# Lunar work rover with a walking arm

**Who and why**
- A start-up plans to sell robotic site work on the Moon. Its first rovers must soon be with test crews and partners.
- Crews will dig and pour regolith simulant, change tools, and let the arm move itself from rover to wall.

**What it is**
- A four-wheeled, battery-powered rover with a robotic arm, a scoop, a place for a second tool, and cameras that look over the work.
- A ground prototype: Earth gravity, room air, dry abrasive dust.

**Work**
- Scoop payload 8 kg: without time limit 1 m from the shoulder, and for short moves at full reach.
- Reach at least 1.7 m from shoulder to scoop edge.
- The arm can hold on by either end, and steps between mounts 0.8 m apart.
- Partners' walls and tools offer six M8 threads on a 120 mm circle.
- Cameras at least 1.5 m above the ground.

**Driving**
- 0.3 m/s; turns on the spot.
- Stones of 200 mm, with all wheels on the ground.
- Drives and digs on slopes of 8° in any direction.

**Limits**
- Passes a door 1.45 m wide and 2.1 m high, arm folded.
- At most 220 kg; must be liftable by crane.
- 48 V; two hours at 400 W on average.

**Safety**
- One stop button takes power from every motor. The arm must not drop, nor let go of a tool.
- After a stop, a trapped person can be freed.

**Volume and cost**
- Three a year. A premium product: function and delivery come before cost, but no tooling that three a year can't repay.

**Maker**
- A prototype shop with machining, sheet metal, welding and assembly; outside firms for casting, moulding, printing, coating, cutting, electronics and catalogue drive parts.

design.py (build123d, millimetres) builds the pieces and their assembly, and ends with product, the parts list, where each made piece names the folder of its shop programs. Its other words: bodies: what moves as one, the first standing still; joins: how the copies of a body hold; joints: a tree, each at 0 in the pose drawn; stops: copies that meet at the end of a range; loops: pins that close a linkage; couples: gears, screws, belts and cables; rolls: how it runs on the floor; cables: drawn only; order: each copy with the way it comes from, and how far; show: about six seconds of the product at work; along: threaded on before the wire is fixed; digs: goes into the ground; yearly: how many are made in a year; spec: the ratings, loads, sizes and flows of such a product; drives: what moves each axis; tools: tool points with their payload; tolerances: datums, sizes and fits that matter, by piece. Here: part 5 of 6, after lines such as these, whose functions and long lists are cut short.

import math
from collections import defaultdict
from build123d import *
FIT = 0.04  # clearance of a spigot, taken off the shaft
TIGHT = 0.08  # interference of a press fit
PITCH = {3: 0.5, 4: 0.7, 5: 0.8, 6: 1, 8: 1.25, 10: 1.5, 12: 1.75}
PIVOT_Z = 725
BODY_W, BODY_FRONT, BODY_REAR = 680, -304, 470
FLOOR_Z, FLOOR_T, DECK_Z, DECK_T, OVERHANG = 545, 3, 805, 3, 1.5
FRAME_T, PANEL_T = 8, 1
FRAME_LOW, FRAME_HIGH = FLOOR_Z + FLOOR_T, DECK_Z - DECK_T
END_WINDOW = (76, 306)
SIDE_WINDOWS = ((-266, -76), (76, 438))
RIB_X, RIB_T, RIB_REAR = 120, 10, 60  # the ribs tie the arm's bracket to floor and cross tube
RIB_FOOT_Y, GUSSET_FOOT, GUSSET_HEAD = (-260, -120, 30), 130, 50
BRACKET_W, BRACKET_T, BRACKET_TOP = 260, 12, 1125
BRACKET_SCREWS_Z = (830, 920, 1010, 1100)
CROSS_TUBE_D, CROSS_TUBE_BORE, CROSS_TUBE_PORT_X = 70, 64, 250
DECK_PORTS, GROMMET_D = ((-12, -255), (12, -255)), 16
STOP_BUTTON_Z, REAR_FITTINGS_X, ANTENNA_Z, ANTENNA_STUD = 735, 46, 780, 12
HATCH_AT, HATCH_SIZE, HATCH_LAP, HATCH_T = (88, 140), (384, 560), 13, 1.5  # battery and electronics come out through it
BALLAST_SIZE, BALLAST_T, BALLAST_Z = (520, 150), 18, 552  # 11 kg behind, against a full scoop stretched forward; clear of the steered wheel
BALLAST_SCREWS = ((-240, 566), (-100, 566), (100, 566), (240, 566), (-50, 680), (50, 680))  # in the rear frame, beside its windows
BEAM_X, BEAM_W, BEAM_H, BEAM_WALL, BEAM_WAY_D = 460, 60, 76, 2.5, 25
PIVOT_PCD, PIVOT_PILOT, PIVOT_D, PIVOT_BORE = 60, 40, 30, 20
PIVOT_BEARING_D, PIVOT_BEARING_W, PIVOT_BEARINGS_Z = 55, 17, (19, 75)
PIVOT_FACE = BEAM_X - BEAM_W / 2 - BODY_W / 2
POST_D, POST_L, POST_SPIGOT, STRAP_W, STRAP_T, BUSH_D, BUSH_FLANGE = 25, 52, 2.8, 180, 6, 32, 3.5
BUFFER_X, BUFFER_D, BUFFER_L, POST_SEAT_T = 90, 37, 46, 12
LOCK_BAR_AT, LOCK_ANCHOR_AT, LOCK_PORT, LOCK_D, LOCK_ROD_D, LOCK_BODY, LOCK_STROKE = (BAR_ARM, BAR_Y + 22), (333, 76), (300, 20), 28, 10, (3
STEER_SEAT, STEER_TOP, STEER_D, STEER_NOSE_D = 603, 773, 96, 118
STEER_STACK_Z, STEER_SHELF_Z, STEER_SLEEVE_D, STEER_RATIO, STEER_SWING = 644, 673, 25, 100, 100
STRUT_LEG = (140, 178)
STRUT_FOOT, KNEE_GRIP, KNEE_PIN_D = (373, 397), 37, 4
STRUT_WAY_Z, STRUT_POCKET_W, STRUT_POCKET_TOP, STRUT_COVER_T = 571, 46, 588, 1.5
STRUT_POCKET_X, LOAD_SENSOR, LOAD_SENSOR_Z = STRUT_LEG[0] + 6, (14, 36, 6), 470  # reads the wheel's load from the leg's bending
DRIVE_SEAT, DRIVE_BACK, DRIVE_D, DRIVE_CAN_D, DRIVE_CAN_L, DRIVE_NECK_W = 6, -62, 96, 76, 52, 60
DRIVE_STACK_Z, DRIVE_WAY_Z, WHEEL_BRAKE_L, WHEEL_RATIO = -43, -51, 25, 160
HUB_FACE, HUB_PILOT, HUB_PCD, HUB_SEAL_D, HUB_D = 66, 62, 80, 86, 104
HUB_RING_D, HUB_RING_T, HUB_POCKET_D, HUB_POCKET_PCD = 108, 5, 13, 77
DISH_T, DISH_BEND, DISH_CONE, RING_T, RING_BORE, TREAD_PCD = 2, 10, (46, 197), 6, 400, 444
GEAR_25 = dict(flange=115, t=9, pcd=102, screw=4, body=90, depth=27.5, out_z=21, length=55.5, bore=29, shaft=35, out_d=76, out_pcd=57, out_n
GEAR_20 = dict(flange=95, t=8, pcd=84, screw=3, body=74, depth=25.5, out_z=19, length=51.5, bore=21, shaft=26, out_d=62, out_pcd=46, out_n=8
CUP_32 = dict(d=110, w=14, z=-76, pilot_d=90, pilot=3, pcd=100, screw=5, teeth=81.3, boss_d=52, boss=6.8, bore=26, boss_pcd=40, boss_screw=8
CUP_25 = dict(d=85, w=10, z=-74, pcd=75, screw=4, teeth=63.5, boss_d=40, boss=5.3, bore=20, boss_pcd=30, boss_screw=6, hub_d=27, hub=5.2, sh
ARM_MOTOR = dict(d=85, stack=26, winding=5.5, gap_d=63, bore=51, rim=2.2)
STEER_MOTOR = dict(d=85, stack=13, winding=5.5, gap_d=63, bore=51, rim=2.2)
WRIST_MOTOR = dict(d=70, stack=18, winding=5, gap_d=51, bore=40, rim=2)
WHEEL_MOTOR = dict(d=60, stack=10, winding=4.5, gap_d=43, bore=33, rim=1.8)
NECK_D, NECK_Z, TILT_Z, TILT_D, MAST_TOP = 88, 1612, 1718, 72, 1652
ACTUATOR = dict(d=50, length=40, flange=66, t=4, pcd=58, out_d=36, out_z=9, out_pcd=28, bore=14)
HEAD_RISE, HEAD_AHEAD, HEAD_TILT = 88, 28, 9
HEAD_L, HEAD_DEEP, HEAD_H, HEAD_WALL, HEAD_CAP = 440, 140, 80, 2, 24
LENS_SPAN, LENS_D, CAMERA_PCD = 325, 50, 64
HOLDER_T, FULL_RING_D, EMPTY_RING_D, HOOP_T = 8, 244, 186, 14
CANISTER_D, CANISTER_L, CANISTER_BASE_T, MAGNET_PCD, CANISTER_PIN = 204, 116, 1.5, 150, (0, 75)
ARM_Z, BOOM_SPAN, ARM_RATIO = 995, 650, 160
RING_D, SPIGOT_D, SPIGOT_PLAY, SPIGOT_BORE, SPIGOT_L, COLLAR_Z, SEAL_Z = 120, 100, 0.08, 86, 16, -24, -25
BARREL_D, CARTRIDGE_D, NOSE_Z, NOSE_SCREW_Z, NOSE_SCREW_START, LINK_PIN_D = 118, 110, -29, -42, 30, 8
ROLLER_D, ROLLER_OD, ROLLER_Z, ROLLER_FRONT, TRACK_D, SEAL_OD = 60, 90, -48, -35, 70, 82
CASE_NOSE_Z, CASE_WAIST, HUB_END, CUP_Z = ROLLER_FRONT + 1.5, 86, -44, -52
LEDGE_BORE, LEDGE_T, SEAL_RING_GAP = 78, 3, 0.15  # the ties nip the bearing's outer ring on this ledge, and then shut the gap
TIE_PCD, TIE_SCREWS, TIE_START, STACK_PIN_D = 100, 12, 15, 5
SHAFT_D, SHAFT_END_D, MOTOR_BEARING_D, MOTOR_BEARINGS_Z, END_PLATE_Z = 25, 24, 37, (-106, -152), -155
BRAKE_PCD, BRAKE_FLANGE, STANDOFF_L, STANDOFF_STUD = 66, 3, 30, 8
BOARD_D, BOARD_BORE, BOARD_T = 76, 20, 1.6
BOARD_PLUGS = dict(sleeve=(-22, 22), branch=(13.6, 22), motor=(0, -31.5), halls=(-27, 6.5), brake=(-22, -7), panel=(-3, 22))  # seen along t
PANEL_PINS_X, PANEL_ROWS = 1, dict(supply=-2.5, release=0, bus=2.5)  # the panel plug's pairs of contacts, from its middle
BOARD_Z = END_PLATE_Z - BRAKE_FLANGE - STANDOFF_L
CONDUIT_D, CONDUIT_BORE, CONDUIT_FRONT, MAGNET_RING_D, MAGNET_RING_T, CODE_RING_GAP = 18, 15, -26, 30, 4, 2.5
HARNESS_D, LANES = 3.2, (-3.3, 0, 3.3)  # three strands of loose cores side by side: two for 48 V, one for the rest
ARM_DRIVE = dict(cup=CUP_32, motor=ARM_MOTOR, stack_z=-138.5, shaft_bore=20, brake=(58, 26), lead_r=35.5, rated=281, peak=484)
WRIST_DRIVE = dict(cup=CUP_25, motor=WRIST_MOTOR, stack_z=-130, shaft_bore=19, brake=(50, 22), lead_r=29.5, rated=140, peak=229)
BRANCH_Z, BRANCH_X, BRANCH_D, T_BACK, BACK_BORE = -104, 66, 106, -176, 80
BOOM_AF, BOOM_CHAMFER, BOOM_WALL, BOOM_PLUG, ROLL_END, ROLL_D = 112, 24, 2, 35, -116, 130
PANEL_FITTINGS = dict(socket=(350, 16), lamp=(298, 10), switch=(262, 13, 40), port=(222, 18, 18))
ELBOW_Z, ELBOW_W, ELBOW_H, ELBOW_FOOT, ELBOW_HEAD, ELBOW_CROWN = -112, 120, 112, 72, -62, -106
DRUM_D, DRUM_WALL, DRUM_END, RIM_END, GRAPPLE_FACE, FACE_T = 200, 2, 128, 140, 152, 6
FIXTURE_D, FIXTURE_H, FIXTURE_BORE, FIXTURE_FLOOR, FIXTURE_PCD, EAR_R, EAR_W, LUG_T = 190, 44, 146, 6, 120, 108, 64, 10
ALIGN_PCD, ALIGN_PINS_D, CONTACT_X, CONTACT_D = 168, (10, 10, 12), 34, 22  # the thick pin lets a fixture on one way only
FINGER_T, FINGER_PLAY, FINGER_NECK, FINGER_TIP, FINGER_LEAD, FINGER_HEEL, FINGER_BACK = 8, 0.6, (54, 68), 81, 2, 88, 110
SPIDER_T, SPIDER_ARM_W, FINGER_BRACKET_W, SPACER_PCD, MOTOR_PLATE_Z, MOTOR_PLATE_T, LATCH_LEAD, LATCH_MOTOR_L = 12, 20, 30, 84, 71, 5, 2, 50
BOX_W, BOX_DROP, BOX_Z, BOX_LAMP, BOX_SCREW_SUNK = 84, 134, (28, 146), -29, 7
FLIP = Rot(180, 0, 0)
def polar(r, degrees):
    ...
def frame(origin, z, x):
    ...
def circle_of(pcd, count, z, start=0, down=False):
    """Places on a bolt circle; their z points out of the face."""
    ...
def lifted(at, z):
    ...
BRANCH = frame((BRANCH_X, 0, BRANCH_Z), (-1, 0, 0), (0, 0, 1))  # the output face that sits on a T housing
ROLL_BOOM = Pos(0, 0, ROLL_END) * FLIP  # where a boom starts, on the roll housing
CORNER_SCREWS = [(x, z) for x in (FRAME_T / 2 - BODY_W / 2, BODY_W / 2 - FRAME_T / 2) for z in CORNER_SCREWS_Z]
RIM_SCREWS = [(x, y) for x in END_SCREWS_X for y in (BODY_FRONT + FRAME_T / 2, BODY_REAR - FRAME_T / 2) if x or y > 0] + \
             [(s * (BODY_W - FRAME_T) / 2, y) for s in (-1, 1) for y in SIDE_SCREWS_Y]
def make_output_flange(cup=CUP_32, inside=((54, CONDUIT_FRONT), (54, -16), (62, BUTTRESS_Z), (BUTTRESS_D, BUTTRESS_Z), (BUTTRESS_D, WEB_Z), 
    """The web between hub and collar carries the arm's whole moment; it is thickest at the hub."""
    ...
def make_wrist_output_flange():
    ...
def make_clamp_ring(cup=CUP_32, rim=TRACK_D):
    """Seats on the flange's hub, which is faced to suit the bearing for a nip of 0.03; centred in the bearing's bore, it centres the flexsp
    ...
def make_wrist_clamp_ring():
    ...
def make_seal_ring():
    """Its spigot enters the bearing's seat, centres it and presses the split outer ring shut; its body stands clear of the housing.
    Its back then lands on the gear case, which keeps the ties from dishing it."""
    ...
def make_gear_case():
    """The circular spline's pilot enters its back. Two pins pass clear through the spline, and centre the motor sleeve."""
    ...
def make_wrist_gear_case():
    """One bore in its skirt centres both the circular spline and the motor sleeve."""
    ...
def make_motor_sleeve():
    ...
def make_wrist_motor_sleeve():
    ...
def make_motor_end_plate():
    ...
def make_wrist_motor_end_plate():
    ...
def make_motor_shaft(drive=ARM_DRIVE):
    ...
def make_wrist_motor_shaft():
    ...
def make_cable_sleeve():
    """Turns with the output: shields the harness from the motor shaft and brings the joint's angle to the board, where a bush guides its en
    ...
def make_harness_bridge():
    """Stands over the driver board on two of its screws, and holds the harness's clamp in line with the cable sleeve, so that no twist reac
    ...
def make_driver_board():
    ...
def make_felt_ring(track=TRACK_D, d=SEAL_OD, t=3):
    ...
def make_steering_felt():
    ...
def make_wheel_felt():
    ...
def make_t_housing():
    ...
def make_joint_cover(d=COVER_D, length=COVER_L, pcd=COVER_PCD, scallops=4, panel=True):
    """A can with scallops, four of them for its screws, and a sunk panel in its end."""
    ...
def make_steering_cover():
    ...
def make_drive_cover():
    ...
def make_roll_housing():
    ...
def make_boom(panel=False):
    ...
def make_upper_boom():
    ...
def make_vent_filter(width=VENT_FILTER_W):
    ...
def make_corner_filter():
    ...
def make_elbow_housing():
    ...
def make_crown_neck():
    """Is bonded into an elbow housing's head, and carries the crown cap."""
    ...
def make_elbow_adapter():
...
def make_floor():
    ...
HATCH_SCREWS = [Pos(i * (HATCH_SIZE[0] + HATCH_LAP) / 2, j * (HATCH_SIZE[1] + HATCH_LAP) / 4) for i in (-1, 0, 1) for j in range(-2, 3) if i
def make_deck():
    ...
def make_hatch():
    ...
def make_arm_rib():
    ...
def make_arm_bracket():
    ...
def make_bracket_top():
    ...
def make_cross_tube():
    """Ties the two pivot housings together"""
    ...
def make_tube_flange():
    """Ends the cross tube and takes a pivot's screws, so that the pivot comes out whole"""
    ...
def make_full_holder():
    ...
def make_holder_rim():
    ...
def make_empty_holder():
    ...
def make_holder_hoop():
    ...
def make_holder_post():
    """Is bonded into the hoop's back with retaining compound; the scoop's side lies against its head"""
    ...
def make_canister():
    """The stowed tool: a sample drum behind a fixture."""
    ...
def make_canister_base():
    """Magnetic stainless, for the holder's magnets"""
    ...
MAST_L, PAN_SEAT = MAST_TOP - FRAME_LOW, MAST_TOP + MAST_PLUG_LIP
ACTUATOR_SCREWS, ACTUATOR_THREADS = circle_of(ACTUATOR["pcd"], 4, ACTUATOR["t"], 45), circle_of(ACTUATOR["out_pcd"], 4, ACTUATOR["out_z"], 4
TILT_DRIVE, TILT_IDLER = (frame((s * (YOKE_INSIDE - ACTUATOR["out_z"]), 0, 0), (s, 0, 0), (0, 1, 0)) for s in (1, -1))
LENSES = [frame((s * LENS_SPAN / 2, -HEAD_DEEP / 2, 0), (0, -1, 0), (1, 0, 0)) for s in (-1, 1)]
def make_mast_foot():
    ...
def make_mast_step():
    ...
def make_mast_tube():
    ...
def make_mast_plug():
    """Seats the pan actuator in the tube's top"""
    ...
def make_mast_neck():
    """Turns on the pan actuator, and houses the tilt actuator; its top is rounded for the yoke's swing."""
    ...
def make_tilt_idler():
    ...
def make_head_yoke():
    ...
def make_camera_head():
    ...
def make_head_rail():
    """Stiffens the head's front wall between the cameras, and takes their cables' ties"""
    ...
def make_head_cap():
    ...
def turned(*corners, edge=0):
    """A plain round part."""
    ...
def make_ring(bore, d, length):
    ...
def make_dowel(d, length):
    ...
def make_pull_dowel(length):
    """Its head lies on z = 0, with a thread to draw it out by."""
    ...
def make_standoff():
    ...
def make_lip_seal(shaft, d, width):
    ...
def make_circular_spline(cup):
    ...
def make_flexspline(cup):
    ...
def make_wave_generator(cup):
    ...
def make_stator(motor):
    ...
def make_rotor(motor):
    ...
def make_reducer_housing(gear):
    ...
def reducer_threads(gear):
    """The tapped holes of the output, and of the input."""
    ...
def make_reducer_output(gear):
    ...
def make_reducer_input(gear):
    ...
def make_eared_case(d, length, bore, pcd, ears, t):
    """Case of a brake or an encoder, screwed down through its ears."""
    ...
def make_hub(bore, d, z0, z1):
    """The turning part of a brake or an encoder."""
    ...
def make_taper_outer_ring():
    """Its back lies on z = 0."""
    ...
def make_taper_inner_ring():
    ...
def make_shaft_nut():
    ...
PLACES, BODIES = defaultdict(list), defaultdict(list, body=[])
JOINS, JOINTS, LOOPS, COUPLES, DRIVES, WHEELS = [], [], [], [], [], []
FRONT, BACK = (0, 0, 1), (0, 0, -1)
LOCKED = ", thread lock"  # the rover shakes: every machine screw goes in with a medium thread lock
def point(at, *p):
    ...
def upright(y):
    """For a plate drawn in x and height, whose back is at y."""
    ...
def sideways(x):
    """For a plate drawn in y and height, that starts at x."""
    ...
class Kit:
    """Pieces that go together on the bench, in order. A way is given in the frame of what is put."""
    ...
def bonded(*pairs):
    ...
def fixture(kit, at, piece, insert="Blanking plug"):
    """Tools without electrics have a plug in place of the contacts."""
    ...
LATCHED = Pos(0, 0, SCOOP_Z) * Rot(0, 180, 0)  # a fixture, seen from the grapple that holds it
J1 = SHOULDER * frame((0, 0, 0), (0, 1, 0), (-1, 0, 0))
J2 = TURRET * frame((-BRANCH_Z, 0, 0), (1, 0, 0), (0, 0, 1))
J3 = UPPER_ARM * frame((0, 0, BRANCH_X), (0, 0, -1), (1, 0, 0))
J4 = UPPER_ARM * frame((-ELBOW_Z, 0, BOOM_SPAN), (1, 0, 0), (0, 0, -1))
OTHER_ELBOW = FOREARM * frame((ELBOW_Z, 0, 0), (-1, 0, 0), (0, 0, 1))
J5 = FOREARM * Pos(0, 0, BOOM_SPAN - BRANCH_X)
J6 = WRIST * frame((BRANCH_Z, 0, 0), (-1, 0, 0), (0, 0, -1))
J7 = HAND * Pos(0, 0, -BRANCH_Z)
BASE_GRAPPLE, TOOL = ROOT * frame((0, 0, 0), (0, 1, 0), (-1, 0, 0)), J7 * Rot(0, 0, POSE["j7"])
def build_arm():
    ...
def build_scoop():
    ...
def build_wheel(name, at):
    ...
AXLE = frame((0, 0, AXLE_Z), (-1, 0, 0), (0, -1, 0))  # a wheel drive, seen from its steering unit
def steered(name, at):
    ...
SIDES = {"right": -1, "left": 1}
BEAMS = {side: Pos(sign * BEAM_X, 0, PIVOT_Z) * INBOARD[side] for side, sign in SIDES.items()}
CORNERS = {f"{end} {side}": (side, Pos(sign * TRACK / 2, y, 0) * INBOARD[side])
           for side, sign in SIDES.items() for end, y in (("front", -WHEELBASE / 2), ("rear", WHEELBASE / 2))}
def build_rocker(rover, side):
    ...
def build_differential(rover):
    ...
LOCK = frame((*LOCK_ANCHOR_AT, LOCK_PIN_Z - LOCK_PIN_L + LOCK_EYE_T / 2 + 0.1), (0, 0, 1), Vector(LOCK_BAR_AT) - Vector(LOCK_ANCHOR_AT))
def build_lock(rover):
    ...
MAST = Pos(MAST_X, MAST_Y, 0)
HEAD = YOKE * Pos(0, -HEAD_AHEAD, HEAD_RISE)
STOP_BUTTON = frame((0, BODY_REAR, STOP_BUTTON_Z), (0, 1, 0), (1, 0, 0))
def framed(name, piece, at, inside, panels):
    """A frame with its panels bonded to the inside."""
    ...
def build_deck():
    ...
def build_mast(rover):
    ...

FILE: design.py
def build_rover():
    rover, under, floor = Kit("rover", "body"), Pos(0, 0, FLOOR_Z), Pos(0, 0, FRAME_LOW)
    rover.put("Floor", under)
    rover.put("Post seat", floor, FRONT, 20)
    posts = [rover.put("Differential post", under * Pos(*p), BACK, 20) for p in POSTS]
    rover.screws("Cap screw M8x30", floor, [Pos(*p) for p in POSTS], POST_SEAT_T)
    rover.put("Mast step", MAST * floor, FRONT, 20)
    rover.screws("Button screw M5x12", MAST * under, STEP_SCREWS)
    ribs = []
    for sign, post in zip(SIDES.values(), posts[1:]):
        rover.put("Buffer", under * Pos(sign * BUFFER_X, BUFFER_Y, -POST_L), BACK, 50, glue=post)
        ribs.append(rover.put("Arm rib", sideways(sign * RIB_X - RIB_T / 2), (0, 1, 0), 20))
        rover.screws("Button screw M6x16", under, [Pos(sign * RIB_X, y) * FLIP for y in RIB_FOOT_Y])
    for piece, (places, size) in BOXES.items():
        for p in places:
            rover.put(piece, floor * Pos(*p), FRONT, 270)
            rover.screws("Button screw M4x12", floor * Pos(*p), [ear * FLIP for ear in box_screws(size)], 3 + FLOOR_T)
            rover.screws("Lock nut M4", floor * Pos(*p), box_screws(size))
    tube = rover.put("Cross tube", Pos(0, 0, PIVOT_Z) * Rot(0, 90, 0), FRONT, 700)
    bonded(*[(rib, tube) for rib in ribs])
    for side, sign in SIDES.items():
        rover.put("Tube flange", lifted(BEAMS[side] * BEAM_INSIDE, PIVOT_FACE + FRAME_T), BACK, 40, glue=tube)
        at = sideways(sign * (BODY_W - FRAME_T) / 2 - FRAME_T / 2)
        rover.add(framed(f"{side} wall", "Side frame", at, -sign, zip(("Short side panel", "Long side panel"), SIDE_WINDOWS)), at, (0, 0, sign), 20)
    panels = [("End panel", END_WINDOW), ("End panel", (-END_WINDOW[1], -END_WINDOW[0]))]
    for name, piece, y, inside in (("front wall", "End frame", BODY_FRONT + FRAME_T, -1), ("rear wall", "Rear frame", BODY_REAR, 1)):
        rover.add(framed(name, piece, upright(y), inside, panels), upright(y), (0, 0, -inside), 20)
        rover.screws("Button screw M4x16", upright(y), [Pos(*p) * FLIP if inside > 0 else Pos(*p, FRAME_T) for p in CORNER_SCREWS])
    rover.screws("Button screw M4x12", under, [Pos(*p) * FLIP for p in RIM_SCREWS])
    rover.put("Antenna", frame((0, BODY_REAR, ANTENNA_Z), (0, 1, 0), (1, 0, 0)), FRONT, 30, glue="Rear frame-1")
    for x, front, behind in ((0, "Stop button", "Stop button contacts"), (-REAR_FITTINGS_X, "Key switch", "Key switch contacts"), (REAR_FITTINGS_X, "Charge socket", "Charge socket nut")):
        rover.put(front, STOP_BUTTON * Pos(x, 0), FRONT, 30)
        rover.put(behind, STOP_BUTTON * Pos(x, 0), BACK, 20)
    ballast = upright(BODY_REAR + BALLAST_T)
    rover.put("Ballast plate", ballast, BACK, 30)
    rover.screws("Cap screw M6x25", ballast, [Pos(*p) * FLIP for p in BALLAST_SCREWS])
    deck, seat, magnets = build_deck()
    rover.add(deck, Pos(), FRONT, 350)
    rover.screws("Button screw M4x12", Pos(0, 0, DECK_Z), [Pos(*p) for p in RIM_SCREWS])
    rover.put("Hatch", Pos(*HATCH_AT, DECK_Z), FRONT, 20)
    rover.screws("Button screw M3x6", Pos(*HATCH_AT, DECK_Z), HATCH_SCREWS, HATCH_T)
    bracket = upright(RIB_FRONT)
    rover.put("Arm bracket", bracket, FRONT, 30)
    rover.screws("Cap screw M6x25", bracket, [Pos(s * RIB_X, z, BRACKET_T) for s in (-1, 1) for z in BRACKET_SCREWS_Z])
    top = Pos(0, BODY_FRONT, BRACKET_TOP)
    rover.put("Bracket top", top, FRONT, 20)
    rover.screws("Button screw M4x12", top, [Pos(s * RIB_X, BRACKET_T + 32, DECK_T) for s in (-1, 1)])
    fixture(rover, BASE_GRAPPLE * LATCHED, "Sunk screw M8x16", "Contact socket")
    build_mast(rover)
    for side in SIDES:
        build_rocker(rover, side)
    build_differential(rover)
    build_lock(rover)
    for name, (_, at) in CORNERS.items():
        axle = steered(name, at)[1] * AXLE
        rover.add(build_wheel(name, axle), axle, FRONT, 200)
        rover.put("Hub ring", axle, FRONT, 20, f"{name} wheel")
        rover.screws("Button screw M8x20", axle, circle_of(HUB_PCD, 6, HUB_FACE + DISH_T + HUB_RING_T), body=f"{name} wheel")

    stowed = Kit("stowed tool", "body")
    drum = stowed.put("Canister", lifted(seat, CANISTER_BASE_T))
    base = stowed.put("Canister base", seat, BACK, 10, glue=drum)
    fixture(stowed, lifted(seat, CANISTER_BASE_T + CANISTER_L) * Rot(0, 0, 60), "Sunk screw M8x16")
    JOINS.extend([base, magnet, "magnet"] for magnet in magnets)
    rover.add(stowed, seat, FRONT, 40)
    arm, base_fingers, tool_fingers = build_arm()
    whole = Kit("whole", "body")
    whole.add(arm)
    whole.add(rover, BASE_GRAPPLE, FRONT, 60, aside=base_fingers)
    whole.add(build_scoop(), TOOL, FRONT, 60, aside=tool_fingers)
    return whole


ROVER = build_rover()


# ================================================================ cables
def run(body, at, *corners):
    return [(body, (at * Pos(*corner)).position) for corner in corners]


def cable(d, corners, finish="black rubber"):
    """A cable through its corners, each rounded to three diameters and a little more."""
    through = [[corners[0][0], corners[0][1], (corners[1][1] - corners[0][1]).normalized()]]
    for (_, before), (body, corner), (_, after) in zip(corners, corners[1:], corners[2:]):
        a, b = (corner - before).normalized(), (after - corner).normalized()
        reach = 3.1 * d * math.tan(math.radians(a.get_angle(b)) / 2)
        through += [[body, p, way] for p, way in ((corner - a * reach, a), (corner + b * reach, b)) if (p - through[-1][1]).length > 1][:2 if reach > 1 else 1]
    through.append([corners[-1][0], corners[-1][1], (corners[-1][1] - corners[-2][1]).normalized()])
    return {"d": d, "finish": finish, "through": [[body, [round(v, 2) for v in p], [round(v, 4) for v in way]] for body, p, way in through]}


PAIR = ((-1, "red rubber"), (1, "black rubber"))  # the two leads of a lamp or switch
NOTCH_X, PLUG_Z, LOOP_Z = 35.5, BOARD_Z - BOARD_T - 2, BOARD_Z - BOARD_T - 29


def plug_lead(plug, z=LOOP_Z):
    """Straight up out of a driver board's plug."""
    return (*BOARD_PLUGS[plug], PLUG_Z), (*BOARD_PLUGS[plug], z)


def panel_lead(lead, pair):
    return run("upper arm", J3 * Pos(PANEL_PINS_X + lead, PANEL_ROWS[pair]), *plug_lead("panel", LOOP_Z - 20))


def through_joint(at, fixed, turning):
    """From a driver board through the cable sleeve to the output face; it twists between the two clamps."""
    return run(fixed, at, *plug_lead("sleeve"), (0, 0, LOOP_Z), (0, 0, BOARD_Z)) + run(turning, at, (0, 0, CONDUIT_FRONT))


def past_motor(at, fixed):
    """From a driver board through its notch, past the motor and out through the branch."""
    return run(fixed, at, *plug_lead("branch"), (NOTCH_X, 0, LOOP_Z), (NOTCH_X, 0, -168), (50, 0, -157), (50, 0, -134), (62, 0, BRANCH_Z))


def along_boom(at, fixed):
    return run(fixed, at, *plug_lead("branch", LOOP_Z - 30), (0, 0, LOOP_Z - 90))


def into_elbow(at, fixed):
    return run(fixed, at, *plug_lead("branch"), (NOTCH_X, 0, LOOP_Z), (NOTCH_X, 0, -168), (50, 0, -157), (50, 0, -134), (130, 0, ELBOW_Z))


def to_contacts(at, body):
    return run(body, at, (0, 0, -2), (62, 0, 26), (62, 0, 100), (CONTACT_X, 0, 120), (CONTACT_X, 0, GRAPPLE_FACE - 14))


def harness(lane):
    j1, j2, j3, j4, j5, j6, j7, elbow = (at * Pos(0, lane) for at in (J1, J2, J3, J4, J5, J6, J7, OTHER_ELBOW))
    return [
        through_joint(j1, "shoulder", "body") + to_contacts(BASE_GRAPPLE * Pos(0, lane), "body"),
        past_motor(j1, "shoulder") + through_joint(j2, "turret", "shoulder")[::-1],
        past_motor(j2, "turret") + through_joint(j3, "upper arm", "turret")[::-1],
        along_boom(j3, "upper arm") + into_elbow(j4, "upper arm")[::-1],
        through_joint(j4, "upper arm", "forearm") + run("forearm", elbow, (0, 0, ELBOW_Z)) + along_boom(j5, "forearm")[::-1],
        through_joint(j5, "forearm", "wrist") + past_motor(j6, "wrist")[::-1],
        through_joint(j6, "wrist", "hand") + past_motor(j7, "hand")[::-1],
        through_joint(j7, "hand", "tool") + to_contacts(TOOL * Pos(0, lane), "tool")]


def arm_cables():
    cables = [cable(HARNESS_D, link) for lane in LANES for link in harness(lane)]
    for at, body in zip((J1, J2, J3, J4, J5, J6, J7), ("shoulder", "turret", "upper arm", "upper arm", "forearm", "wrist", "hand")):
        drive = WRIST_DRIVE if body in ("forearm", "hand") else ARM_DRIVE
        r, winding, (d, length) = drive["lead_r"], drive["stack_z"] - drive["motor"]["winding"], drive["brake"]
        through_plate = lambda y: [(-r, y, winding), (-r, y, END_PLATE_Z - 5), (-NOTCH_X, y, BOARD_Z + 10)]
        for plug, size, y, z, start in (("motor", 3, -1.1, LOOP_Z, through_plate(-1.1)), ("halls", 1.5, 1.7, LOOP_Z + 8, through_plate(1.7)),
                                        ("brake", 2, -4, LOOP_Z + 6, [(0.3 - d / 2, -4, END_PLATE_Z - length / 2), (-NOTCH_X, -4, END_PLATE_Z - length / 2)])):
            cables.append(cable(size, run(body, at, *start, (-NOTCH_X, y, z), *plug_lead(plug, z)[::-1])))
    for at, body in ((BASE_GRAPPLE, "body"), (TOOL, "tool")):
        switch = MOTOR_PLATE_Z - LATCH_MOTOR_L - 3
        cables.append(cable(3, run(body, at, (20, 0, 50), (52, 6, 50), (56, 6, 104), (CONTACT_X + 5, 5, 124), (CONTACT_X + 5, 5, GRAPPLE_FACE - 14))))
        cables.append(cable(3, run(body, at, (13, -7, switch), (58, -7, switch), (58, -7, 104), (CONTACT_X + 5, -5, 124), (CONTACT_X + 5, -5, GRAPPLE_FACE - 14))))
        cables.append(cable(3, run(body, at, (0, -13, switch), (0, -70, switch), (0, -70, 76), (0, -116, 76), (14, -117, 100), (0, 17 - BOX_DROP, BOX_Z[1] - 26))))
        feed = [(CONTACT_X, -4, GRAPPLE_FACE - 14), (CONTACT_X, -4, 118), (66, -4, 90), (66, -58, 76), (0, -78, 76)]
        for side in (-1, 1):
            lamp = feed + [(0, -114, 76), (side * 8, -114, 58), (side * (BOX_W / 2 - 18), -114, 58)]
            cables += [cable(1.5, run(body, at * Pos(0, lead, lead), *lamp), colour) for lead, colour in PAIR]
    for fitting, (z, *_) in PANEL_FITTINGS.items():
        for lead, colour in PAIR:
            along = run("upper arm", J3 * Pos(lead, 0) * ROLL_BOOM, (0, -20, z - 30), (0, -20, z), (0, 18 - BOOM_AF / 2, z))
            cables.append(cable(1.5, panel_lead(lead, "bus" if fitting == "port" else "supply") + along, colour))
    converter, switch = BOOM_AF / 2 - BOOM_WALL - 11, PANEL_FITTINGS["switch"][0]
    for lead, colour in PAIR:
        boom = J3 * Pos(lead, 0) * ROLL_BOOM
        cables.append(cable(1.5, run("upper arm", boom, (0, 18 - BOOM_AF / 2, switch + 10), (0, converter, switch + 10)), colour))
        cables.append(cable(1.5, panel_lead(lead, "release") + run("upper arm", boom, (0, 20, switch - 40), (0, 20, switch - 10), (0, converter, switch - 10)), colour))
    return cables


def box_top(piece, dx=0, dy=0, copy=0, rise=40):
    """Up out of a box's plug."""
    (x, y), top = BOXES[piece][0][copy], FRAME_LOW + BOXES[piece][1][2]
    return run("body", Pos(x + dx, y + dy), (0, 0, top), (0, 0, top + rise))


CORNER_LANES = dict(steering=(-3, -15), wheel=(3, 15), sensor=(7, 0))  # above the pivot's axis, and along the driver's top


def corner_cables():
    cables = []
    for name, (side, at) in CORNERS.items():
        rocker, strut, sign, end = f"{side} rocker", f"{name} strut", SIDES[side], math.copysign(1, at.position.Y)
        turned_to = steered(name, at)[1]
        driver = BOXES["Corner driver"][0].index((sign * 228, end * 130))
        for load, (lane, plug_x) in CORNER_LANES.items():
            y, z = 3 * end, PIVOT_Z + lane
            feed = box_top("Corner driver", plug_x, copy=driver, rise=50)
            feed += run("body", Pos(), (sign * 170, -70, 660 + lane), (sign * (CROSS_TUBE_PORT_X + y), -70, z), (sign * (CROSS_TUBE_PORT_X + y), y, z), (sign * 320, y, z))
            feed += run(rocker, Pos(), (sign * 425, y, z), (sign * BEAM_X, y, z), (sign * BEAM_X, at.position.Y, z))
            if load == "steering":
                cables.append(cable(5, feed + run(rocker, at, (32, 0, z), (32, 0, STEER_STACK_Z + STEER_MOTOR["stack"] + STEER_MOTOR["winding"]))))
                cables.append(cable(2, run(rocker, at, (44, 0, z), (20, 0, z - 12), (20, 0, STEER_SHELF_Z + 12))))
            elif load == "sensor":
                aside, sensor = CORNER_LANES["wheel"][0] - lane, STRUT_POCKET_X + LOAD_SENSOR[2] / 2
                feed += run(rocker, at, (aside, 0, z), (aside, 0, STEER_SHELF_Z + 20))
                feed += run(strut, turned_to, (aside, 0, STEER_SEAT), (aside, 0, STRUT_WAY_Z + aside), (sensor, 0, STRUT_WAY_Z + aside), (sensor, 0, LOAD_SENSOR_Z + LOAD_SENSOR[1] / 2))
                cables.append(cable(2, feed))
            else:
                leg, channel = STRUT_LEG[1] - 16, STRUT_FOOT[0] + 9
                feed += run(rocker, at, (0, 0, z), (0, 0, STEER_SHELF_Z + 20))
                feed += run(strut, turned_to, (0, 0, STEER_SEAT), (0, 0, STRUT_WAY_Z), (leg, 0, STRUT_WAY_Z), (leg, 0, channel), (-DRIVE_WAY_Z - 3, 0, channel))
                cables.append(cable(5, feed + run(strut, turned_to * AXLE, (0, 60, DRIVE_WAY_Z), (0, 26, DRIVE_WAY_Z))))
        for r, z in ((23, DRIVE_BACK - 12), (15, DRIVE_BACK - WHEEL_BRAKE_L - 5)):
            cables.append(cable(2, run(strut, turned_to * AXLE, (0, 24.5, DRIVE_WAY_Z), (0, 24.5, z + 7), (0, r, z))))
    return cables


def body_cables():
    power = lambda dx, dy: box_top("Power unit", dx, dy)
    cables = [cable(7, box_top("Battery", dx - 78, -60, rise=30) + box_top("Power unit", dx, 30, rise=120)[::-1], colour) for dx, colour in ((-12, "red rubber"), (12, "black rubber"))]
    for k, (x, y) in enumerate(BOXES["Corner driver"][0]):
        sign = math.copysign(1, x)
        over = run("body", Pos(), (sign * 190, 90, 650)) if y < 0 else []
        cables.append(cable(6, power(sign * 75, -20 if y < 0 else 10) + over + box_top("Corner driver", -sign * 40, copy=k, rise=70)[::-1]))
    cables.append(cable(5, power(-30, -35) + box_top("Computer", -30, 40, rise=55)[::-1]))
    cables.append(cable(4, box_top("Radio", rise=55) + box_top("Computer", 0, 40, rise=30)[::-1]))
    coax = run("body", Pos(0, 0, ANTENNA_Z), (-30, 100, -112), (-30, 200, 0), (0, 420, 0), (0, BODY_REAR - 14, 0))
    cables.append(cable(3, box_top("Radio", -30, rise=90) + coax))
    for x, d, behind in ((0, 4, FRAME_T + 42), (-REAR_FITTINGS_X, 4, FRAME_T + 42), (REAR_FITTINGS_X, 6, 19)):
        start = 60 + x / 3
        cables.append(cable(d, power(start, 30) + run("body", Pos(), (start, 190, STOP_BUTTON_Z), (x, 380, STOP_BUTTON_Z), (x, BODY_REAR - behind, STOP_BUTTON_Z))))
    for port, d, start, y in zip(DECK_PORTS, (5, 7), (box_top("Computer", -12, -40), power(30, -35)), (4, -4)):
        cables.append(cable(d, start + run("body", Pos(), (*port, start[-1][1].Z), (*port, 900), (y - CONTACT_X, port[1], ARM_Z), (y - CONTACT_X, BODY_FRONT, ARM_Z))))
    port = run("body", Pos(*LOCK_PORT), (0, 0, 640), (0, 0, LOCK.position.Z))
    cables.append(cable(4, power(50, -35) + run("body", Pos(), (50, LOCK_PORT[1], 650)) + port + run("lock cylinder", LOCK, (LOCK_BODY[0] + 22, -LOCK_D / 2, 0))))
    pan_back = PAN_SEAT - ACTUATOR["length"]
    for lens in LENSES:
        x = math.copysign(3, lens.position.X)
        mast = run("body", MAST, (x, -60, 740), (x, 0, 770), (x, 0, pan_back)) + run("mast neck", MAST, (x, 0, TILT_Z))
        mast += run("camera head", HEAD, (x, HEAD_AHEAD, 0), (lens.position.X, HEAD_AHEAD, 0), (lens.position.X, HEAD_WALL + 40 - HEAD_DEEP / 2, 0))
        cables.append(cable(5, box_top("Computer", -60 + 2 * x, 0, rise=60) + run("body", Pos(), (-80 + 2 * x, 70, 665)) + mast))
    feed = power(-85, 30) + run("body", MAST, (0, -60, 746), (0, -5, 770))
    cables.append(cable(3, feed + run("body", MAST, (0, -17, pan_back - 80), (0, -17, pan_back))))
    tilt_back = TILT_DRIVE.position.X - ACTUATOR["length"]
    cables.append(cable(3, feed + run("body", MAST, (0, -4.7, pan_back)) + run("mast neck", MAST, (0, -4.7, TILT_Z - 16), (tilt_back, -4.7, TILT_Z - 16))))
    return cables


# ================================================================ the product
ALU, SHEET, STAINLESS = "aluminium 6061-T6", "aluminium 5052-H32", "stainless steel 304"
WHITE, BRIGHT, BLACK, BRONZE = "white paint", "aluminium", "#18181a paint", "#8d867b paint"
MADE = {
    (ALU, WHITE): ["T housing", "Roll housing", "Elbow housing", "Boom", "Upper boom", "Grapple shell", "Rocker tube", "Rocker block", "Rocker end", "Rocker lid",
                   "End frame", "Rear frame", "Side frame", "Floor", "Deck", "Hatch", "Arm rib", "Arm bracket", "Bracket top", "Canister", "Mast foot", "Mast tube", "Camera head"],
    (ALU, BRIGHT): ["Output flange", "Seal ring", "Gear case", "Motor sleeve", "Motor end plate", "Cable sleeve", "Elbow adapter", "Grapple face",
                    "Finger bracket", "Latch spider", "Latch motor plate", "Steering housing", "Steering rotor hub", "Steering sleeve", "Strut head", "Strut leg", "Drive housing", "Centre ring",
                    "Pivot housing", "Differential rod", "Differential bar", "Bar plug", "Differential strap", "Post seat", "Cross tube", "Tube flange", "Mast step",
                    "Wrist output flange", "Wrist gear case", "Wrist motor sleeve", "Wrist motor end plate", "Mast plug", "Tilt idler", "Head rail", "Lock anchor", "Lip bar", "Scoop hanger"],
    (ALU, BLACK): ["Fixture", "Scoop mount", "Wheel hub", "Hub ring"],
    (ALU, BRONZE): ["Full holder", "Holder rim", "Empty holder", "Holder hoop"],
    ("aluminium 7075-T6", BRIGHT): ["Motor shaft", "Wrist motor shaft", "Wrist clamp ring", "Drive shaft", "Crank"],
    (SHEET, WHITE): ["Scoop back", "Scoop cleat", "Head yoke"],
    (SHEET, BRIGHT): ["Strut cover"],
    (SHEET, "#9d9b98 paint"): ["End panel", "Short side panel", "Long side panel"],
    (ALU, "#9d9b98 paint"): ["Scoop side", "Hanger side"],
    (SHEET, BLACK): ["Wheel dish"],
    (STAINLESS, "stainless steel"): ["Differential post", "Holder post"],
    ("stainless steel 420", "stainless steel"): ["Latch finger"],
    ("stainless steel 430", "stainless steel"): ["Canister base"],
    ("wear steel 450 HB", "blackened steel"): ["Scoop lip"],
    ("steel S235", BLACK): ["Ballast plate"],
    ("alloy steel 42CrMo4", "blackened steel"): ["Pivot shaft", "Clamp ring"],
    ("PA12", WHITE): ["Joint cover", "Elbow cap", "Crown neck", "Crown cap", "Mast neck", "Head cap"],
    ("PA12", "#c4c6c8 paint"): ["Steering cover", "Drive cover", "Camera box"],
    ("PA12", "#2b2d30 paint"): ["Dark elbow cap", "Dark crown cap"],
    ("PA12", "black plastic"): ["Tread segment", "Harness bridge"],
    ("acrylic", "#10241a plastic"): ["Box window"],
    ("felt", "grey felt"): ["Felt ring", "Steering felt", "Wheel felt", "Vent filter", "Corner filter"],
    ("FR4", "green plastic"): ["Driver board"]}
SAME_SHAPE = {"Dark elbow cap": "Elbow cap", "Dark crown cap": "Crown cap"}
STANDARD = {"Cap screw": "ISO4762", "Button screw": "ISO7380", "Sunk screw": "ISO10642", "Set screw": "ISO4026", "Tapping screw": "TAPPING", "Lock nut": "ISO10511", "Thin nut": "ISO4035", "Dowel pin": "ISO2338"}


def threads(places, d, depth, male=False, pitch=None):
    return [{"male": male, "d": d, "pitch": pitch or PITCH[d], "from": point(p), "to": point(p, 0, 0, -depth)} for p in places]


def sold(name, material, finish, parts, **tapped):
    """A bought unit; parts: the grams of each of its pieces."""
    return {piece: {"bought": name, "material": material, "finish": finish, "grams": grams, **({"threads": tapped[key]} if (key := piece.split()[-1]) in tapped else {})}
            for piece, grams in parts.items()}


def sold_reducer(size, gear, name, grams):
    output, generator = reducer_threads(gear)
    return sold(name, "alloy steel", "bright steel", dict(zip((f"{size} reducer {part}" for part in ("housing", "output", "input")), grams)),
                output=threads(output, 4, 8), input=threads(generator, 3, 5.2))


def fitted(face, **seats):
    """A piece's datum face, and a point on each of its bores (H) and spigots (h)."""
    return {"general": "ISO 2768-mK", "datums": [face, *seats.values()][:2], "features": [{"at": at, "size": size} for size, at in seats.items()]}


NOSE, CARTRIDGE_SEAT = [(CARTRIDGE_D + BARREL_D) / 4, 0, NOSE_Z], [CARTRIDGE_D / 2, 0, NOSE_SCREW_Z]

TOLERANCES = {
    "T housing": fitted(NOSE, H8=CARTRIDGE_SEAT, h8=point(BRANCH, (SPIGOT_D - SPIGOT_PLAY) / 2, 0, -SPIGOT_L / 2)),
    "Roll housing": fitted(NOSE, H8=CARTRIDGE_SEAT),
    "Elbow housing": fitted(NOSE, H8=CARTRIDGE_SEAT),
    **{piece: fitted([*polar(cup["pcd"] / 2, 2 * TIE_START), cup["z"]], h8=[(CARTRIDGE_D - FIT) / 2, 0, NOSE_SCREW_Z], H7=[d / 2, 0, cup["z"] + rise])
       for piece, cup, d, rise in (("Gear case", CUP_32, CUP_32["pilot_d"], 2), ("Wrist gear case", CUP_25, CUP_25["d"], -5))},
    **{piece: fitted([(SPIGOT_D + RING_D) / 4, 0, 0], H8=[SPIGOT_D / 2, 0, -SPIGOT_L / 2]) for piece in ("Output flange", "Wrist output flange")},
    # Lug and jaw are held so that, with the face's cone, they use no more than the latch's spare stroke.
    "Fixture": {"general": "ISO 2768-mK", "datums": [[0, EAR_R - 8, FIXTURE_H], [FIXTURE_BORE / 2, 0, FIXTURE_H / 2]],
                "features": [{"at": [0, FINGER_TIP - 4, FIXTURE_H - LUG_T], "place": 0.05}]},
    # The seal ring's spigot and the gear cases' ledges are held so that the ties nip the bearing before the ring lands on the case.
    "Seal ring": {"general": "ISO 2768-mK", "datums": [[ROLLER_OD / 2 - 3, 0, ROLLER_FRONT]], "features": [{"at": [TIE_PCD / 2, 0, CASE_NOSE_Z + SEAL_RING_GAP], "place": 0.05}]},
    "Latch finger": {"general": "ISO 2768-fH", "datums": [[FINGER_HEEL - 8, FINGER_BACK + 5, 0], [FINGER_TIP - 4, ramp(FINGER_TIP - 4), FINGER_T / 2]],
                     "features": [{"at": [FINGER_TIP - 6, GRAPPLE_FACE + LUG_T, FINGER_T / 2], "place": 0.08}]},
    "together": [["Gear case", "Motor sleeve"], ["Steering housing", "Rocker end"], ["Elbow adapter", "Elbow housing"], ["Gear case", "Elbow housing"], ["Output flange", "Elbow adapter"],
                 *[[case, housing] for case in ("Gear case", "Wrist gear case") for housing in ("T housing", "Roll housing")],
                 *[[flange, spigot] for flange in ("Output flange", "Wrist output flange") for spigot in ("T housing", "Grapple shell")]]}
for piece in ("Gear case", "Wrist gear case"):
    TOLERANCES[piece]["features"] += [{"at": [*polar(r, 2 * TIE_START), z], "place": 0.05} for r, z in ((ROLLER_OD / 2 - 2, ROLLER_Z), (TIE_PCD / 2, CASE_NOSE_Z))]

PIECES = {piece: {"folder": SAME_SHAPE.get(piece, piece).lower().replace(" ", "_"), "material": material, "finish": finish}
          for (material, finish), pieces in MADE.items() for piece in pieces}
PIECES["Pivot shaft"]["threads"] = threads([Pos(0, 0, PIVOT_THREAD[1])], PIVOT_D, 16, True, 1.5)
PIECES |= {piece: {"bought": piece.replace(kind, norm).removesuffix(LOCKED), "finish": "zinc steel"} for piece in PLACES for kind, norm in STANDARD.items() if piece.startswith(kind)}
PIECES |= {"Motor bearing outer ring": {"bought": "BEARING 6805"}, "Motor bearing inner ring": {"bought": "BEARING 6805"}, "Holder magnet": {"bought": "MAGNET 20x8"}}  # the 6805 are sealed, 2RS
for entry in (
    sold("strain wave reducer, high-torque cup component set CSG 32, 160 to 1, 178 N m, hollow wave generator", "alloy steel", "bright steel", {"Circular spline": 445, "Flexspline": 178, "Wave generator": 267}),
    sold("sealed crossed roller bearing 60 x 90 x 13, 24.3 kN", "bearing steel", "bright steel", {"Output bearing outer ring": 173, "Output bearing inner ring": 127}),
    sold("frameless torque motor 85 x 26, bore 51, 2.7 N m, 48 V 4 A winding, Hall sensors", "electrical steel", "copper", {"Arm stator": 510, "Arm rotor": 212}),
    sold("frameless torque motor 85 x 13, bore 51, 1.4 N m, 48 V winding, Hall sensors", "electrical steel", "copper", {"Steering stator": 336, "Steering rotor": 120}),
    sold("frameless torque motor 60 x 10, bore 33, 0.5 N m, 48 V winding, Hall sensors", "electrical steel", "copper", {"Wheel stator": 140, "Wheel rotor": 54}),
    sold_reducer("Steering", GEAR_25, "strain wave reducer, hollow unit 25, 100 to 1, 67 N m, bore 29", (1428, 420, 200)),
    sold_reducer("Wheel", GEAR_20, "strain wave reducer, hollow unit 20, 160 to 1, 40 N m, bore 21", (938, 276, 120)),
    sold("strain wave reducer, high-torque cup component set CSG 25, 160 to 1, 87 N m, hollow wave generator", "alloy steel", "bright steel",
         {"Wrist circular spline": 210, "Wrist flexspline": 84, "Wrist wave generator": 126}),
    sold("frameless torque motor 70 x 18, bore 40, 1.3 N m, 48 V 3.5 A winding, Hall sensors", "electrical steel", "copper", {"Wrist stator": 290, "Wrist rotor": 113}),
    sold("hollow servo actuator 50 x 49, bore 14, strain wave 100 to 1, 5 N m, absolute encoder, CAN, 48 V 1 A", "aluminium", "black plastic",
         {"Mast actuator case": 270, "Mast actuator output": 50}, output=threads(ACTUATOR_THREADS, 3, 8)),
    sold("permanent-magnet brake, closed without power, 4.5 N m, 48 V 12 W, 58 x 26, bore 24", "steel", "black steel", {"Arm brake": 320, "Arm brake hub": 45}),
    sold("permanent-magnet brake, closed without power, 2 N m, 48 V 8 W, 50 x 22, bore 24", "steel", "black steel", {"Wrist brake": 185, "Wrist brake hub": 35}),
    sold("spring-applied brake 0.5 N m, 24 V 5 W, 46 x 25, bore 8", "steel", "black steel", {"Wheel brake": 220, "Wheel brake hub": 8}),
    sold("reflective optical code ring 30 x 24, 15 stripes", "aluminium", "dark grey plastic", {"Motor encoder ring": 5}),
    sold("magnetic encoder ring 30 x 18, 2 poles, on a spring clip hub", "bonded NdFeB", "dark grey plastic", {"Output encoder ring": 9}),
    sold("hollow absolute encoder 50 x 12, bore 25, with clamp hub, 19 bit, 5 V", "aluminium", "black plastic", {"Steering encoder": 30, "Steering encoder ring": 10}),
    sold("incremental kit encoder 30 x 10, bore 8, 1024 lines, 5 V", "PC", "black plastic", {"Wheel encoder": 8, "Wheel encoder disc": 2}),
    sold("taper roller bearing 32006, 30 x 55 x 17", "bearing steel", "bright steel", {"Pivot bearing outer ring": 56, "Pivot bearing inner ring": 114}),
    *[sold(f"hardened dowel pin {d} m6 x {length}, steel, ISO 8734", "bearing steel", "bright steel", {f"Hardened pin {d}x{length}": grams}) for d, length, grams in ((5, 30, 5), (6, 12, 3), (6, 20, 4), (6, 30, 7), (8, 24, 9))],
    *[sold(f"hardened pull dowel 8 m6 x {length}, steel, tapped M5", "bearing steel", "bright steel", {f"Pull dowel 8x{length}": grams}) for length, grams in ((12, 4), (16, 6))],
    *[sold(f"dry-running polymer plain bush {size}", "POM", "dark grey plastic", {piece: grams})
      for piece, size, grams in (("Sleeve bush", "18 x 20 x 3", 0.3), ("Steering bush", "25 x 28 x 5", 1), ("Idler bush", "20 x 23 x 10", 1.5))],
    sold("rotary lip seal 70 x 82 x 4.5", "rubber FKM", "black rubber", {"Joint lip seal": 6}),
    sold("spring-energised rotary lip seal 18 x 21 x 3", "PTFE", "dark grey plastic", {"Shaft seal": 0.4}),
    sold("slit wire grommet for a 15 hole, flat opening 3.2 x 10", "rubber", "black rubber", {"Wire clamp": 1.5}),
    *[sold(f"hardened locating pin {d} with a slip-fit shank and a tapered head 32 long", "stainless steel", "stainless steel", {f"Locating pin {d}": grams}) for d, grams in ((10, 23), (12, 34))],
    sold("flanged button head screw M5 x 16, ISO 7380-2, stainless A2", "stainless steel", "stainless steel", {"Flanged screw M5x16" + LOCKED: 3.5}, lock=threads([Pos()], 5, 16, True)),
    sold("shoulder screw 10 x 16, M8, ISO 7379, 12.9", "alloy steel", "black steel", {"Shoulder screw": 24}, screw=threads([Pos(0, 0, -2.8)], 8, 10.2, True)),
    sold("hydraulic locking strut 10/28 without spring force, stroke 80, holds 3.5 kN, locked without power, release valve 24 V 8 W", "steel", "black steel", {"Lock cylinder": 480, "Lock rod": 130}),
    sold("bond-on strain sensor with amplifier, 36 x 14 x 6, 24 V 0.3 W, 0 to 10 V", "stainless steel", "stainless steel", {"Wheel load sensor": 10}),
    sold("rotary lip seal 74 x 86 x 4", "rubber FKM", "black rubber", {"Wheel lip seal": 6}),
    sold("rotary lip seal 36 x 55 x 5", "rubber FKM", "black rubber", {"Pivot lip seal": 6}),
    sold("self-locking shaft nut KM6, M30 x 1.5", "steel", "black steel", {"Shaft nut": 43}, nut=threads([Pos(0, 0, 7)], PIVOT_D, 7, pitch=1.5)),
    sold("male-female hexagon standoff M3 x 30 + 8", "brass", "brass", {"Standoff": 5}, Standoff=threads([Pos()], 3, STANDOFF_STUD, True) + threads([Pos(0, 0, STANDOFF_L)], 3, 8)),
    sold("spacer tube 10 x 5.3 x 70", "aluminium", "aluminium", {"Spacer": 11}),
    sold("blanking plug for a 22 hole", "PA6", "black plastic", {"Blanking plug": 6}),
    sold("planetary gear motor 48 V 10 W with encoder, driver and self-locking lead screw Tr8x2, 1000 N", "steel", "bright steel", {"Latch motor": 260, "Lead screw": 27, "Lead nut": 24},
         motor=threads(circle_of(32, 4, 0, 45), 3, 7)),
    sold("spring contact plug, 12 poles, 48 V 20 A", "PBT", "black plastic", {"Contact plug": 22}),
    sold("contact pad socket, 12 poles, 48 V 20 A", "PBT", "black plastic", {"Contact socket": 16}),
    sold("potted Ethernet switch, 3 ports, 26 x 26 x 6, 24 V 0.5 W", "PC", "black plastic", {"Ethernet switch": 8}),
    sold("potted DC converter 24 to 48 V, 15 W, 50 x 26 x 11", "PC", "black plastic", {"Release converter": 30}),
    sold("bullet camera 18 mm, Ethernet, 24 V 1.5 W", "aluminium", "black plastic", {"Grapple camera": 20}),
    sold("sealed camera with dome lens, Ethernet, 24 V 3 W", "aluminium", "black plastic", {"Mast camera": 190}, camera=threads(circle_of(CAMERA_PCD, 4, -HEAD_WALL, 45), 3, 8)),
    sold("green LED indicator lamp 16 mm, 24 V 0.5 W", "PC", "#19e65a plastic", {"Status lamp": 6}),
    sold("green snap-in LED indicator lamp 10 mm, 24 V 0.3 W", "PC", "#19e65a plastic", {"Arm lamp": 3}),
    sold("snap-in round service socket 16 mm, 24 V 2 A", "PA6", "black plastic", {"Service socket": 8}),
    sold("snap-in rocker switch 13 x 40 with guard, momentary, 24 V 3 A", "PA6", "black plastic", {"Brake release switch": 12}),
    sold("snap-in CAN service socket 18 x 18", "PA6", "black plastic", {"Service port": 7}),
    sold("lithium-ion battery 48 V 42 Ah, 40 A, in an aluminium case with BMS, thermistor and fuse", "aluminium", "blue plastic", {"Battery": 15000}),
    sold("power unit 48 V 40 A with branch fuses, precharge, charge input, two contactors with a 24 V pole, brake chopper and 24 V 10 A converter", "aluminium", "aluminium", {"Power unit": 1200}),
    sold("fanless computer with IMU, CAN and Ethernet, 24 V 40 W", "aluminium", "black plastic", {"Computer": 1100}),
    sold("radio modem 2.4 GHz, 24 V 6 W", "aluminium", "black plastic", {"Radio": 200}),
    sold("adhesive-mount puck antenna 2.4 GHz, 40 x 14, with coaxial lead", "ASA", "white plastic", {"Antenna": 25}),
    sold("two-axis servo driver 48 V 20 A with brake output, CAN", "aluminium", "aluminium", {"Corner driver": 300}),
    sold("emergency stop button 22 mm, 40 mm head, twist release, 2 NC, for thick panels", "PA6", "red plastic", {"Stop button": 28, "Stop button contacts": 32},
         button=threads([Pos(0, 0, -1)], 22, 18, True, 1.5), contacts=threads([Pos(0, 0, -FRAME_T)], 22, 13, pitch=1.5)),
    sold("key switch 22 mm, 2 positions, maintained, 1 NO, for thick panels", "PA6", "black plastic", {"Key switch": 35, "Key switch contacts": 22},
         switch=threads([Pos(0, 0, -1)], 22, 18, True, 1.5), contacts=threads([Pos(0, 0, -FRAME_T)], 22, 13, pitch=1.5)),
    sold("round panel socket 22 mm with cap, 2 poles, 60 V 10 A, for thick panels", "PA6", "black plastic", {"Charge socket": 20, "Charge socket nut": 4},
         socket=threads([Pos(0, 0, -1)], 22, 17, True, 1.5), nut=threads([Pos(0, 0, -FRAME_T)], 22, 5, pitch=1.5)),
    sold("eye bolt M8 x 16, 140 kg, stainless A2", "stainless steel", "stainless steel", {"Eye bolt": 47}, bolt=threads([Pos()], 8, 16, True)),
    sold("high-misalignment rod end M12, male, bore 12, 33 degrees, 19 kN", "steel", "zinc steel", {"Rod end": 90, "Rod end ball": 100},
         end=threads([Pos(ROD_END_L + 20, 0, 0) * Rot(0, 90, 0)], 12, 30, True)),
    sold("flanged sintered bush 25 x 32 x 20, flange 39 x 3.5", "sintered bronze", "bronze", {"Bar bush": 50}),
    sold("buffer sleeve 25 x 37 x 46, 90 Shore A", "rubber PU", "black rubber", {"Buffer": 32}),
    sold("rubber grommet for a 16 hole, bore 10", "rubber", "black rubber", {"Grommet": 2})):
    PIECES |= entry

if __name__ == "__main__":
    def copies(piece, shape):
        return [at * shape for at in PLACES[piece]]

    assembly = Compound(children=[
        *copies("T housing", make_t_housing()),  # T housing
        *copies("Roll housing", make_roll_housing()),  # Roll housing
        *copies("Elbow housing", make_elbow_housing()),  # Elbow housing
        *copies("Boom", make_boom()),  # Boom
        *copies("Upper boom", make_upper_boom()),  # Upper boom
        *copies("Grapple shell", make_grapple_shell()),  # Grapple shell
        *copies("Rocker tube", make_rocker_tube()),  # Rocker tube
        *copies("Rocker block", make_rocker_block()),  # Rocker block
        *copies("Rocker end", make_rocker_end()),  # Rocker end
        *copies("Rocker lid", make_rocker_lid()),  # Rocker lid
        *copies("End frame", make_end_frame()),  # End frame
        *copies("Rear frame", make_rear_frame()),  # Rear frame
        *copies("Side frame", make_side_frame()),  # Side frame
        *copies("Floor", make_floor()),  # Floor
        *copies("Deck", make_deck()),  # Deck
        *copies("Hatch", make_hatch()),  # Hatch
        *copies("Arm rib", make_arm_rib()),  # Arm rib
        *copies("Arm bracket", make_arm_bracket()),  # Arm bracket
        *copies("Bracket top", make_bracket_top()),  # Bracket top
        *copies("Canister", make_canister()),  # Canister
        *copies("Mast foot", make_mast_foot()),  # Mast foot
        *copies("Mast tube", make_mast_tube()),  # Mast tube
        *copies("Camera head", make_camera_head()),  # Camera head
        *copies("Output flange", make_output_flange()),  # Output flange
        *copies("Clamp ring", make_clamp_ring()),  # Clamp ring
        *copies("Seal ring", make_seal_ring()),  # Seal ring
        *copies("Gear case", make_gear_case()),  # Gear case
        *copies("Motor sleeve", make_motor_sleeve()),  # Motor sleeve
        *copies("Motor end plate", make_motor_end_plate()),  # Motor end plate
        *copies("Cable sleeve", make_cable_sleeve()),  # Cable sleeve
        *copies("Elbow adapter", make_elbow_adapter()),  # Elbow adapter
        *copies("Grapple face", make_grapple_face()),  # Grapple face
        *copies("Finger bracket", make_finger_bracket()),  # Finger bracket
        *copies("Latch spider", make_latch_spider()),  # Latch spider
        *copies("Latch motor plate", make_latch_motor_plate()),  # Latch motor plate
        *copies("Steering housing", make_steering_housing()),  # Steering housing
        *copies("Steering rotor hub", make_steering_rotor_hub()),  # Steering rotor hub
        *copies("Steering sleeve", make_steering_sleeve()),  # Steering sleeve
        *copies("Strut head", make_strut_head()),  # Strut head
        *copies("Strut leg", make_strut_leg()),  # Strut leg
        *copies("Drive housing", make_drive_housing()),  # Drive housing
        *copies("Centre ring", make_centre_ring()),  # Centre ring
        *copies("Pivot housing", make_pivot_housing()),  # Pivot housing
        *copies("Differential rod", make_differential_rod()),  # Differential rod
        *copies("Differential bar", make_differential_bar()),  # Differential bar
        *copies("Bar plug", make_bar_plug()),  # Bar plug
        *copies("Differential strap", make_differential_strap()),  # Differential strap
        *copies("Post seat", make_post_seat()),  # Post seat
        *copies("Cross tube", make_cross_tube()),  # Cross tube
        *copies("Tube flange", make_tube_flange()),  # Tube flange
        *copies("Mast step", make_mast_step()),  # Mast step
        *copies("Wrist output flange", make_wrist_output_flange()),  # Wrist output flange
        *copies("Wrist gear case", make_wrist_gear_case()),  # Wrist gear case
        *copies("Wrist motor sleeve", make_wrist_motor_sleeve()),  # Wrist motor sleeve
        *copies("Wrist motor end plate", make_wrist_motor_end_plate()),  # Wrist motor end plate
        *copies("Mast plug", make_mast_plug()),  # Mast plug
        *copies("Tilt idler", make_tilt_idler()),  # Tilt idler
        *copies("Head rail", make_head_rail()),  # Head rail
        *copies("Fixture", make_fixture()),  # Fixture
        *copies("Scoop mount", make_scoop_mount()),  # Scoop mount
        *copies("Wheel hub", make_wheel_hub()),  # Wheel hub
        *copies("Full holder", make_full_holder()),  # Full holder
        *copies("Holder rim", make_holder_rim()),  # Holder rim
        *copies("Empty holder", make_empty_holder()),  # Empty holder
        *copies("Holder hoop", make_holder_hoop()),  # Holder hoop
        *copies("Motor shaft", make_motor_shaft()),  # Motor shaft
        *copies("Wrist motor shaft", make_wrist_motor_shaft()),  # Wrist motor shaft
        *copies("Wrist clamp ring", make_wrist_clamp_ring()),  # Wrist clamp ring
        *copies("Drive shaft", make_drive_shaft()),  # Drive shaft
        *copies("Crank", make_crank()),  # Crank
        *copies("Scoop back", make_scoop_back()),  # Scoop back
        *copies("Head yoke", make_head_yoke()),  # Head yoke
        *copies("Strut cover", make_strut_cover()),  # Strut cover
        *copies("End panel", make_end_panel()),  # End panel
        *copies("Short side panel", make_short_side_panel()),  # Short side panel
        *copies("Long side panel", make_long_side_panel()),  # Long side panel
        *copies("Scoop side", make_scoop_side()),  # Scoop side
        *copies("Wheel dish", make_wheel_dish()),  # Wheel dish
        *copies("Differential post", make_differential_post()),  # Differential post
        *copies("Latch finger", make_latch_finger()),  # Latch finger
        *copies("Canister base", make_canister_base()),  # Canister base
        *copies("Scoop lip", make_scoop_lip()),  # Scoop lip
        *copies("Ballast plate", make_ballast_plate()),  # Ballast plate
        *copies("Pivot shaft", make_pivot_shaft()),  # Pivot shaft
        *copies("Joint cover", make_joint_cover()),  # Joint cover
        *copies("Elbow cap", make_elbow_cap()),  # Elbow cap
        *copies("Crown cap", make_crown_cap()),  # Crown cap
        *copies("Mast neck", make_mast_neck()),  # Mast neck
        *copies("Head cap", make_head_cap()),  # Head cap
        *copies("Steering cover", make_steering_cover()),  # Steering cover
        *copies("Drive cover", make_drive_cover()),  # Drive cover
        *copies("Camera box", make_camera_box()),  # Camera box
        *copies("Dark elbow cap", make_elbow_cap()),  # Dark elbow cap
        *copies("Dark crown cap", make_crown_cap()),  # Dark crown cap
        *copies("Crown neck", make_crown_neck()),  # Crown neck
        *copies("Harness bridge", make_harness_bridge()),  # Harness bridge
        *copies("Hub ring", make_hub_ring()),  # Hub ring
        *copies("Scoop cleat", make_scoop_cleat()),  # Scoop cleat
        *copies("Lip bar", make_lip_bar()),  # Lip bar
        *copies("Hanger side", make_hanger_side()),  # Hanger side
        *copies("Scoop hanger", make_scoop_hanger()),  # Scoop hanger
        *copies("Holder post", make_holder_post()),  # Holder post
        *copies("Lock anchor", make_lock_anchor()),  # Lock anchor
        *copies("Tread segment", make_tread_segment()),  # Tread segment
        *copies("Box window", make_box_window()),  # Box window
        *copies("Felt ring", make_felt_ring()),  # Felt ring
        *copies("Steering felt", make_steering_felt()),  # Steering felt
        *copies("Wheel felt", make_wheel_felt()),  # Wheel felt
        *copies("Vent filter", make_vent_filter()),  # Vent filter
        *copies("Corner filter", make_corner_filter()),  # Corner filter
        *copies("Driver board", make_driver_board()),  # Driver board
        *copies("Motor bearing outer ring", make_ring(29.3, MOTOR_BEARING_D, 7)),  # Motor bearing outer ring
        *copies("Motor bearing inner ring", make_ring(SHAFT_D, 28.8, 7)),  # Motor bearing inner ring
        *copies("Holder magnet", turned((0, 0), (20, 0), (20, HOLDER_T), (0, HOLDER_T))),  # Holder magnet
        *copies("Circular spline", make_circular_spline(CUP_32)),  # Circular spline
        *copies("Flexspline", make_flexspline(CUP_32)),  # Flexspline
        *copies("Wave generator", make_wave_generator(CUP_32)),  # Wave generator
        *copies("Wrist circular spline", make_circular_spline(CUP_25)),  # Wrist circular spline
        *copies("Wrist flexspline", make_flexspline(CUP_25)),  # Wrist flexspline
        *copies("Wrist wave generator", make_wave_generator(CUP_25)),  # Wrist wave generator
        *copies("Output bearing outer ring", make_ring(74.6, ROLLER_OD, ROLLER_FRONT - ROLLER_Z)),  # Output bearing outer ring
        *copies("Output bearing inner ring", make_ring(ROLLER_D, 73.8, ROLLER_FRONT - ROLLER_Z)),  # Output bearing inner ring
        *copies("Arm stator", make_stator(ARM_MOTOR)),  # Arm stator
        *copies("Arm rotor", make_rotor(ARM_MOTOR)),  # Arm rotor
        *copies("Wrist stator", make_stator(WRIST_MOTOR)),  # Wrist stator
        *copies("Wrist rotor", make_rotor(WRIST_MOTOR)),  # Wrist rotor
        *copies("Steering stator", make_stator(STEER_MOTOR)),  # Steering stator
        *copies("Steering rotor", make_rotor(STEER_MOTOR)),  # Steering rotor
        *copies("Wheel stator", make_stator(WHEEL_MOTOR)),  # Wheel stator
        *copies("Wheel rotor", make_rotor(WHEEL_MOTOR)),  # Wheel rotor
        *copies("Steering reducer housing", make_reducer_housing(GEAR_25)),  # Steering reducer housing
        *copies("Steering reducer output", make_reducer_output(GEAR_25)),  # Steering reducer output
        *copies("Steering reducer input", make_reducer_input(GEAR_25)),  # Steering reducer input
        *copies("Wheel reducer housing", make_reducer_housing(GEAR_20)),  # Wheel reducer housing
        *copies("Wheel reducer output", make_reducer_output(GEAR_20)),  # Wheel reducer output
        *copies("Wheel reducer input", make_reducer_input(GEAR_20)),  # Wheel reducer input
        *copies("Arm brake", make_eared_case(*ARM_DRIVE["brake"], 30.4, BRAKE_PCD, 3, BRAKE_FLANGE)),  # Arm brake
        *copies("Arm brake hub", make_hub(SHAFT_END_D, 30, 2, ARM_DRIVE["brake"][1] - 2)),  # Arm brake hub
        *copies("Wrist brake", make_eared_case(*WRIST_DRIVE["brake"], 30.4, BRAKE_PCD, 3, BRAKE_FLANGE)),  # Wrist brake
        *copies("Wrist brake hub", make_hub(SHAFT_END_D, 30, 2, WRIST_DRIVE["brake"][1] - 2)),  # Wrist brake hub
        *copies("Wheel brake", make_eared_case(46, WHEEL_BRAKE_L, 14.4, 52, 3, 3)),  # Wheel brake
        *copies("Wheel brake hub", make_hub(8, 14, 3, WHEEL_BRAKE_L - 3)),  # Wheel brake hub
        *copies("Motor encoder ring", make_ring(SHAFT_END_D + TIGHT + FIT, MAGNET_RING_D, MAGNET_RING_T)),  # Motor encoder ring
        *copies("Output encoder ring", make_ring(CONDUIT_D, MAGNET_RING_D, MAGNET_RING_T)),  # Output encoder ring
        *copies("Steering encoder", make_eared_case(50, 12, 32.6, 58, 2, 2)),  # Steering encoder
        *copies("Steering encoder ring", make_hub(STEER_SLEEVE_D, 32, 1, 12)),  # Steering encoder ring
        *copies("Wheel encoder", make_ring(14.6, 30, 10)),  # Wheel encoder
        *copies("Wheel encoder disc", make_hub(8, 14, 1, 8)),  # Wheel encoder disc
        *copies("Pivot bearing outer ring", make_taper_outer_ring()),  # Pivot bearing outer ring
        *copies("Pivot bearing inner ring", make_taper_inner_ring()),  # Pivot bearing inner ring
        *copies("Hardened pin 5x30", make_dowel(STACK_PIN_D, 30)),  # Hardened pin 5x30
        *copies("Hardened pin 6x12", make_dowel(6, 12)),  # Hardened pin 6x12
        *copies("Hardened pin 6x20", make_dowel(6, 20)),  # Hardened pin 6x20
        *copies("Hardened pin 6x30", make_dowel(6, 30)),  # Hardened pin 6x30
        *copies("Hardened pin 8x24", make_dowel(8, 24)),  # Hardened pin 8x24
        *copies("Pull dowel 8x12", make_pull_dowel(12)),  # Pull dowel 8x12
        *copies("Pull dowel 8x16", make_pull_dowel(16)),  # Pull dowel 8x16
        *copies("Joint lip seal", make_lip_seal(TRACK_D, SEAL_OD, 4.5)),  # Joint lip seal
        *copies("Wheel lip seal", make_lip_seal(GEAR_20["body"], HUB_SEAL_D, 4)),  # Wheel lip seal
        *copies("Pivot lip seal", make_lip_seal(36, PIVOT_BEARING_D, 5)),  # Pivot lip seal
        *copies("Shaft nut", make_shaft_nut()),  # Shaft nut
        *copies("Standoff", make_standoff()),  # Standoff
        *copies("Spacer", make_ring(5.3, 10, GRAPPLE_FACE - FACE_T - MOTOR_PLATE_Z - MOTOR_PLATE_T)),  # Spacer
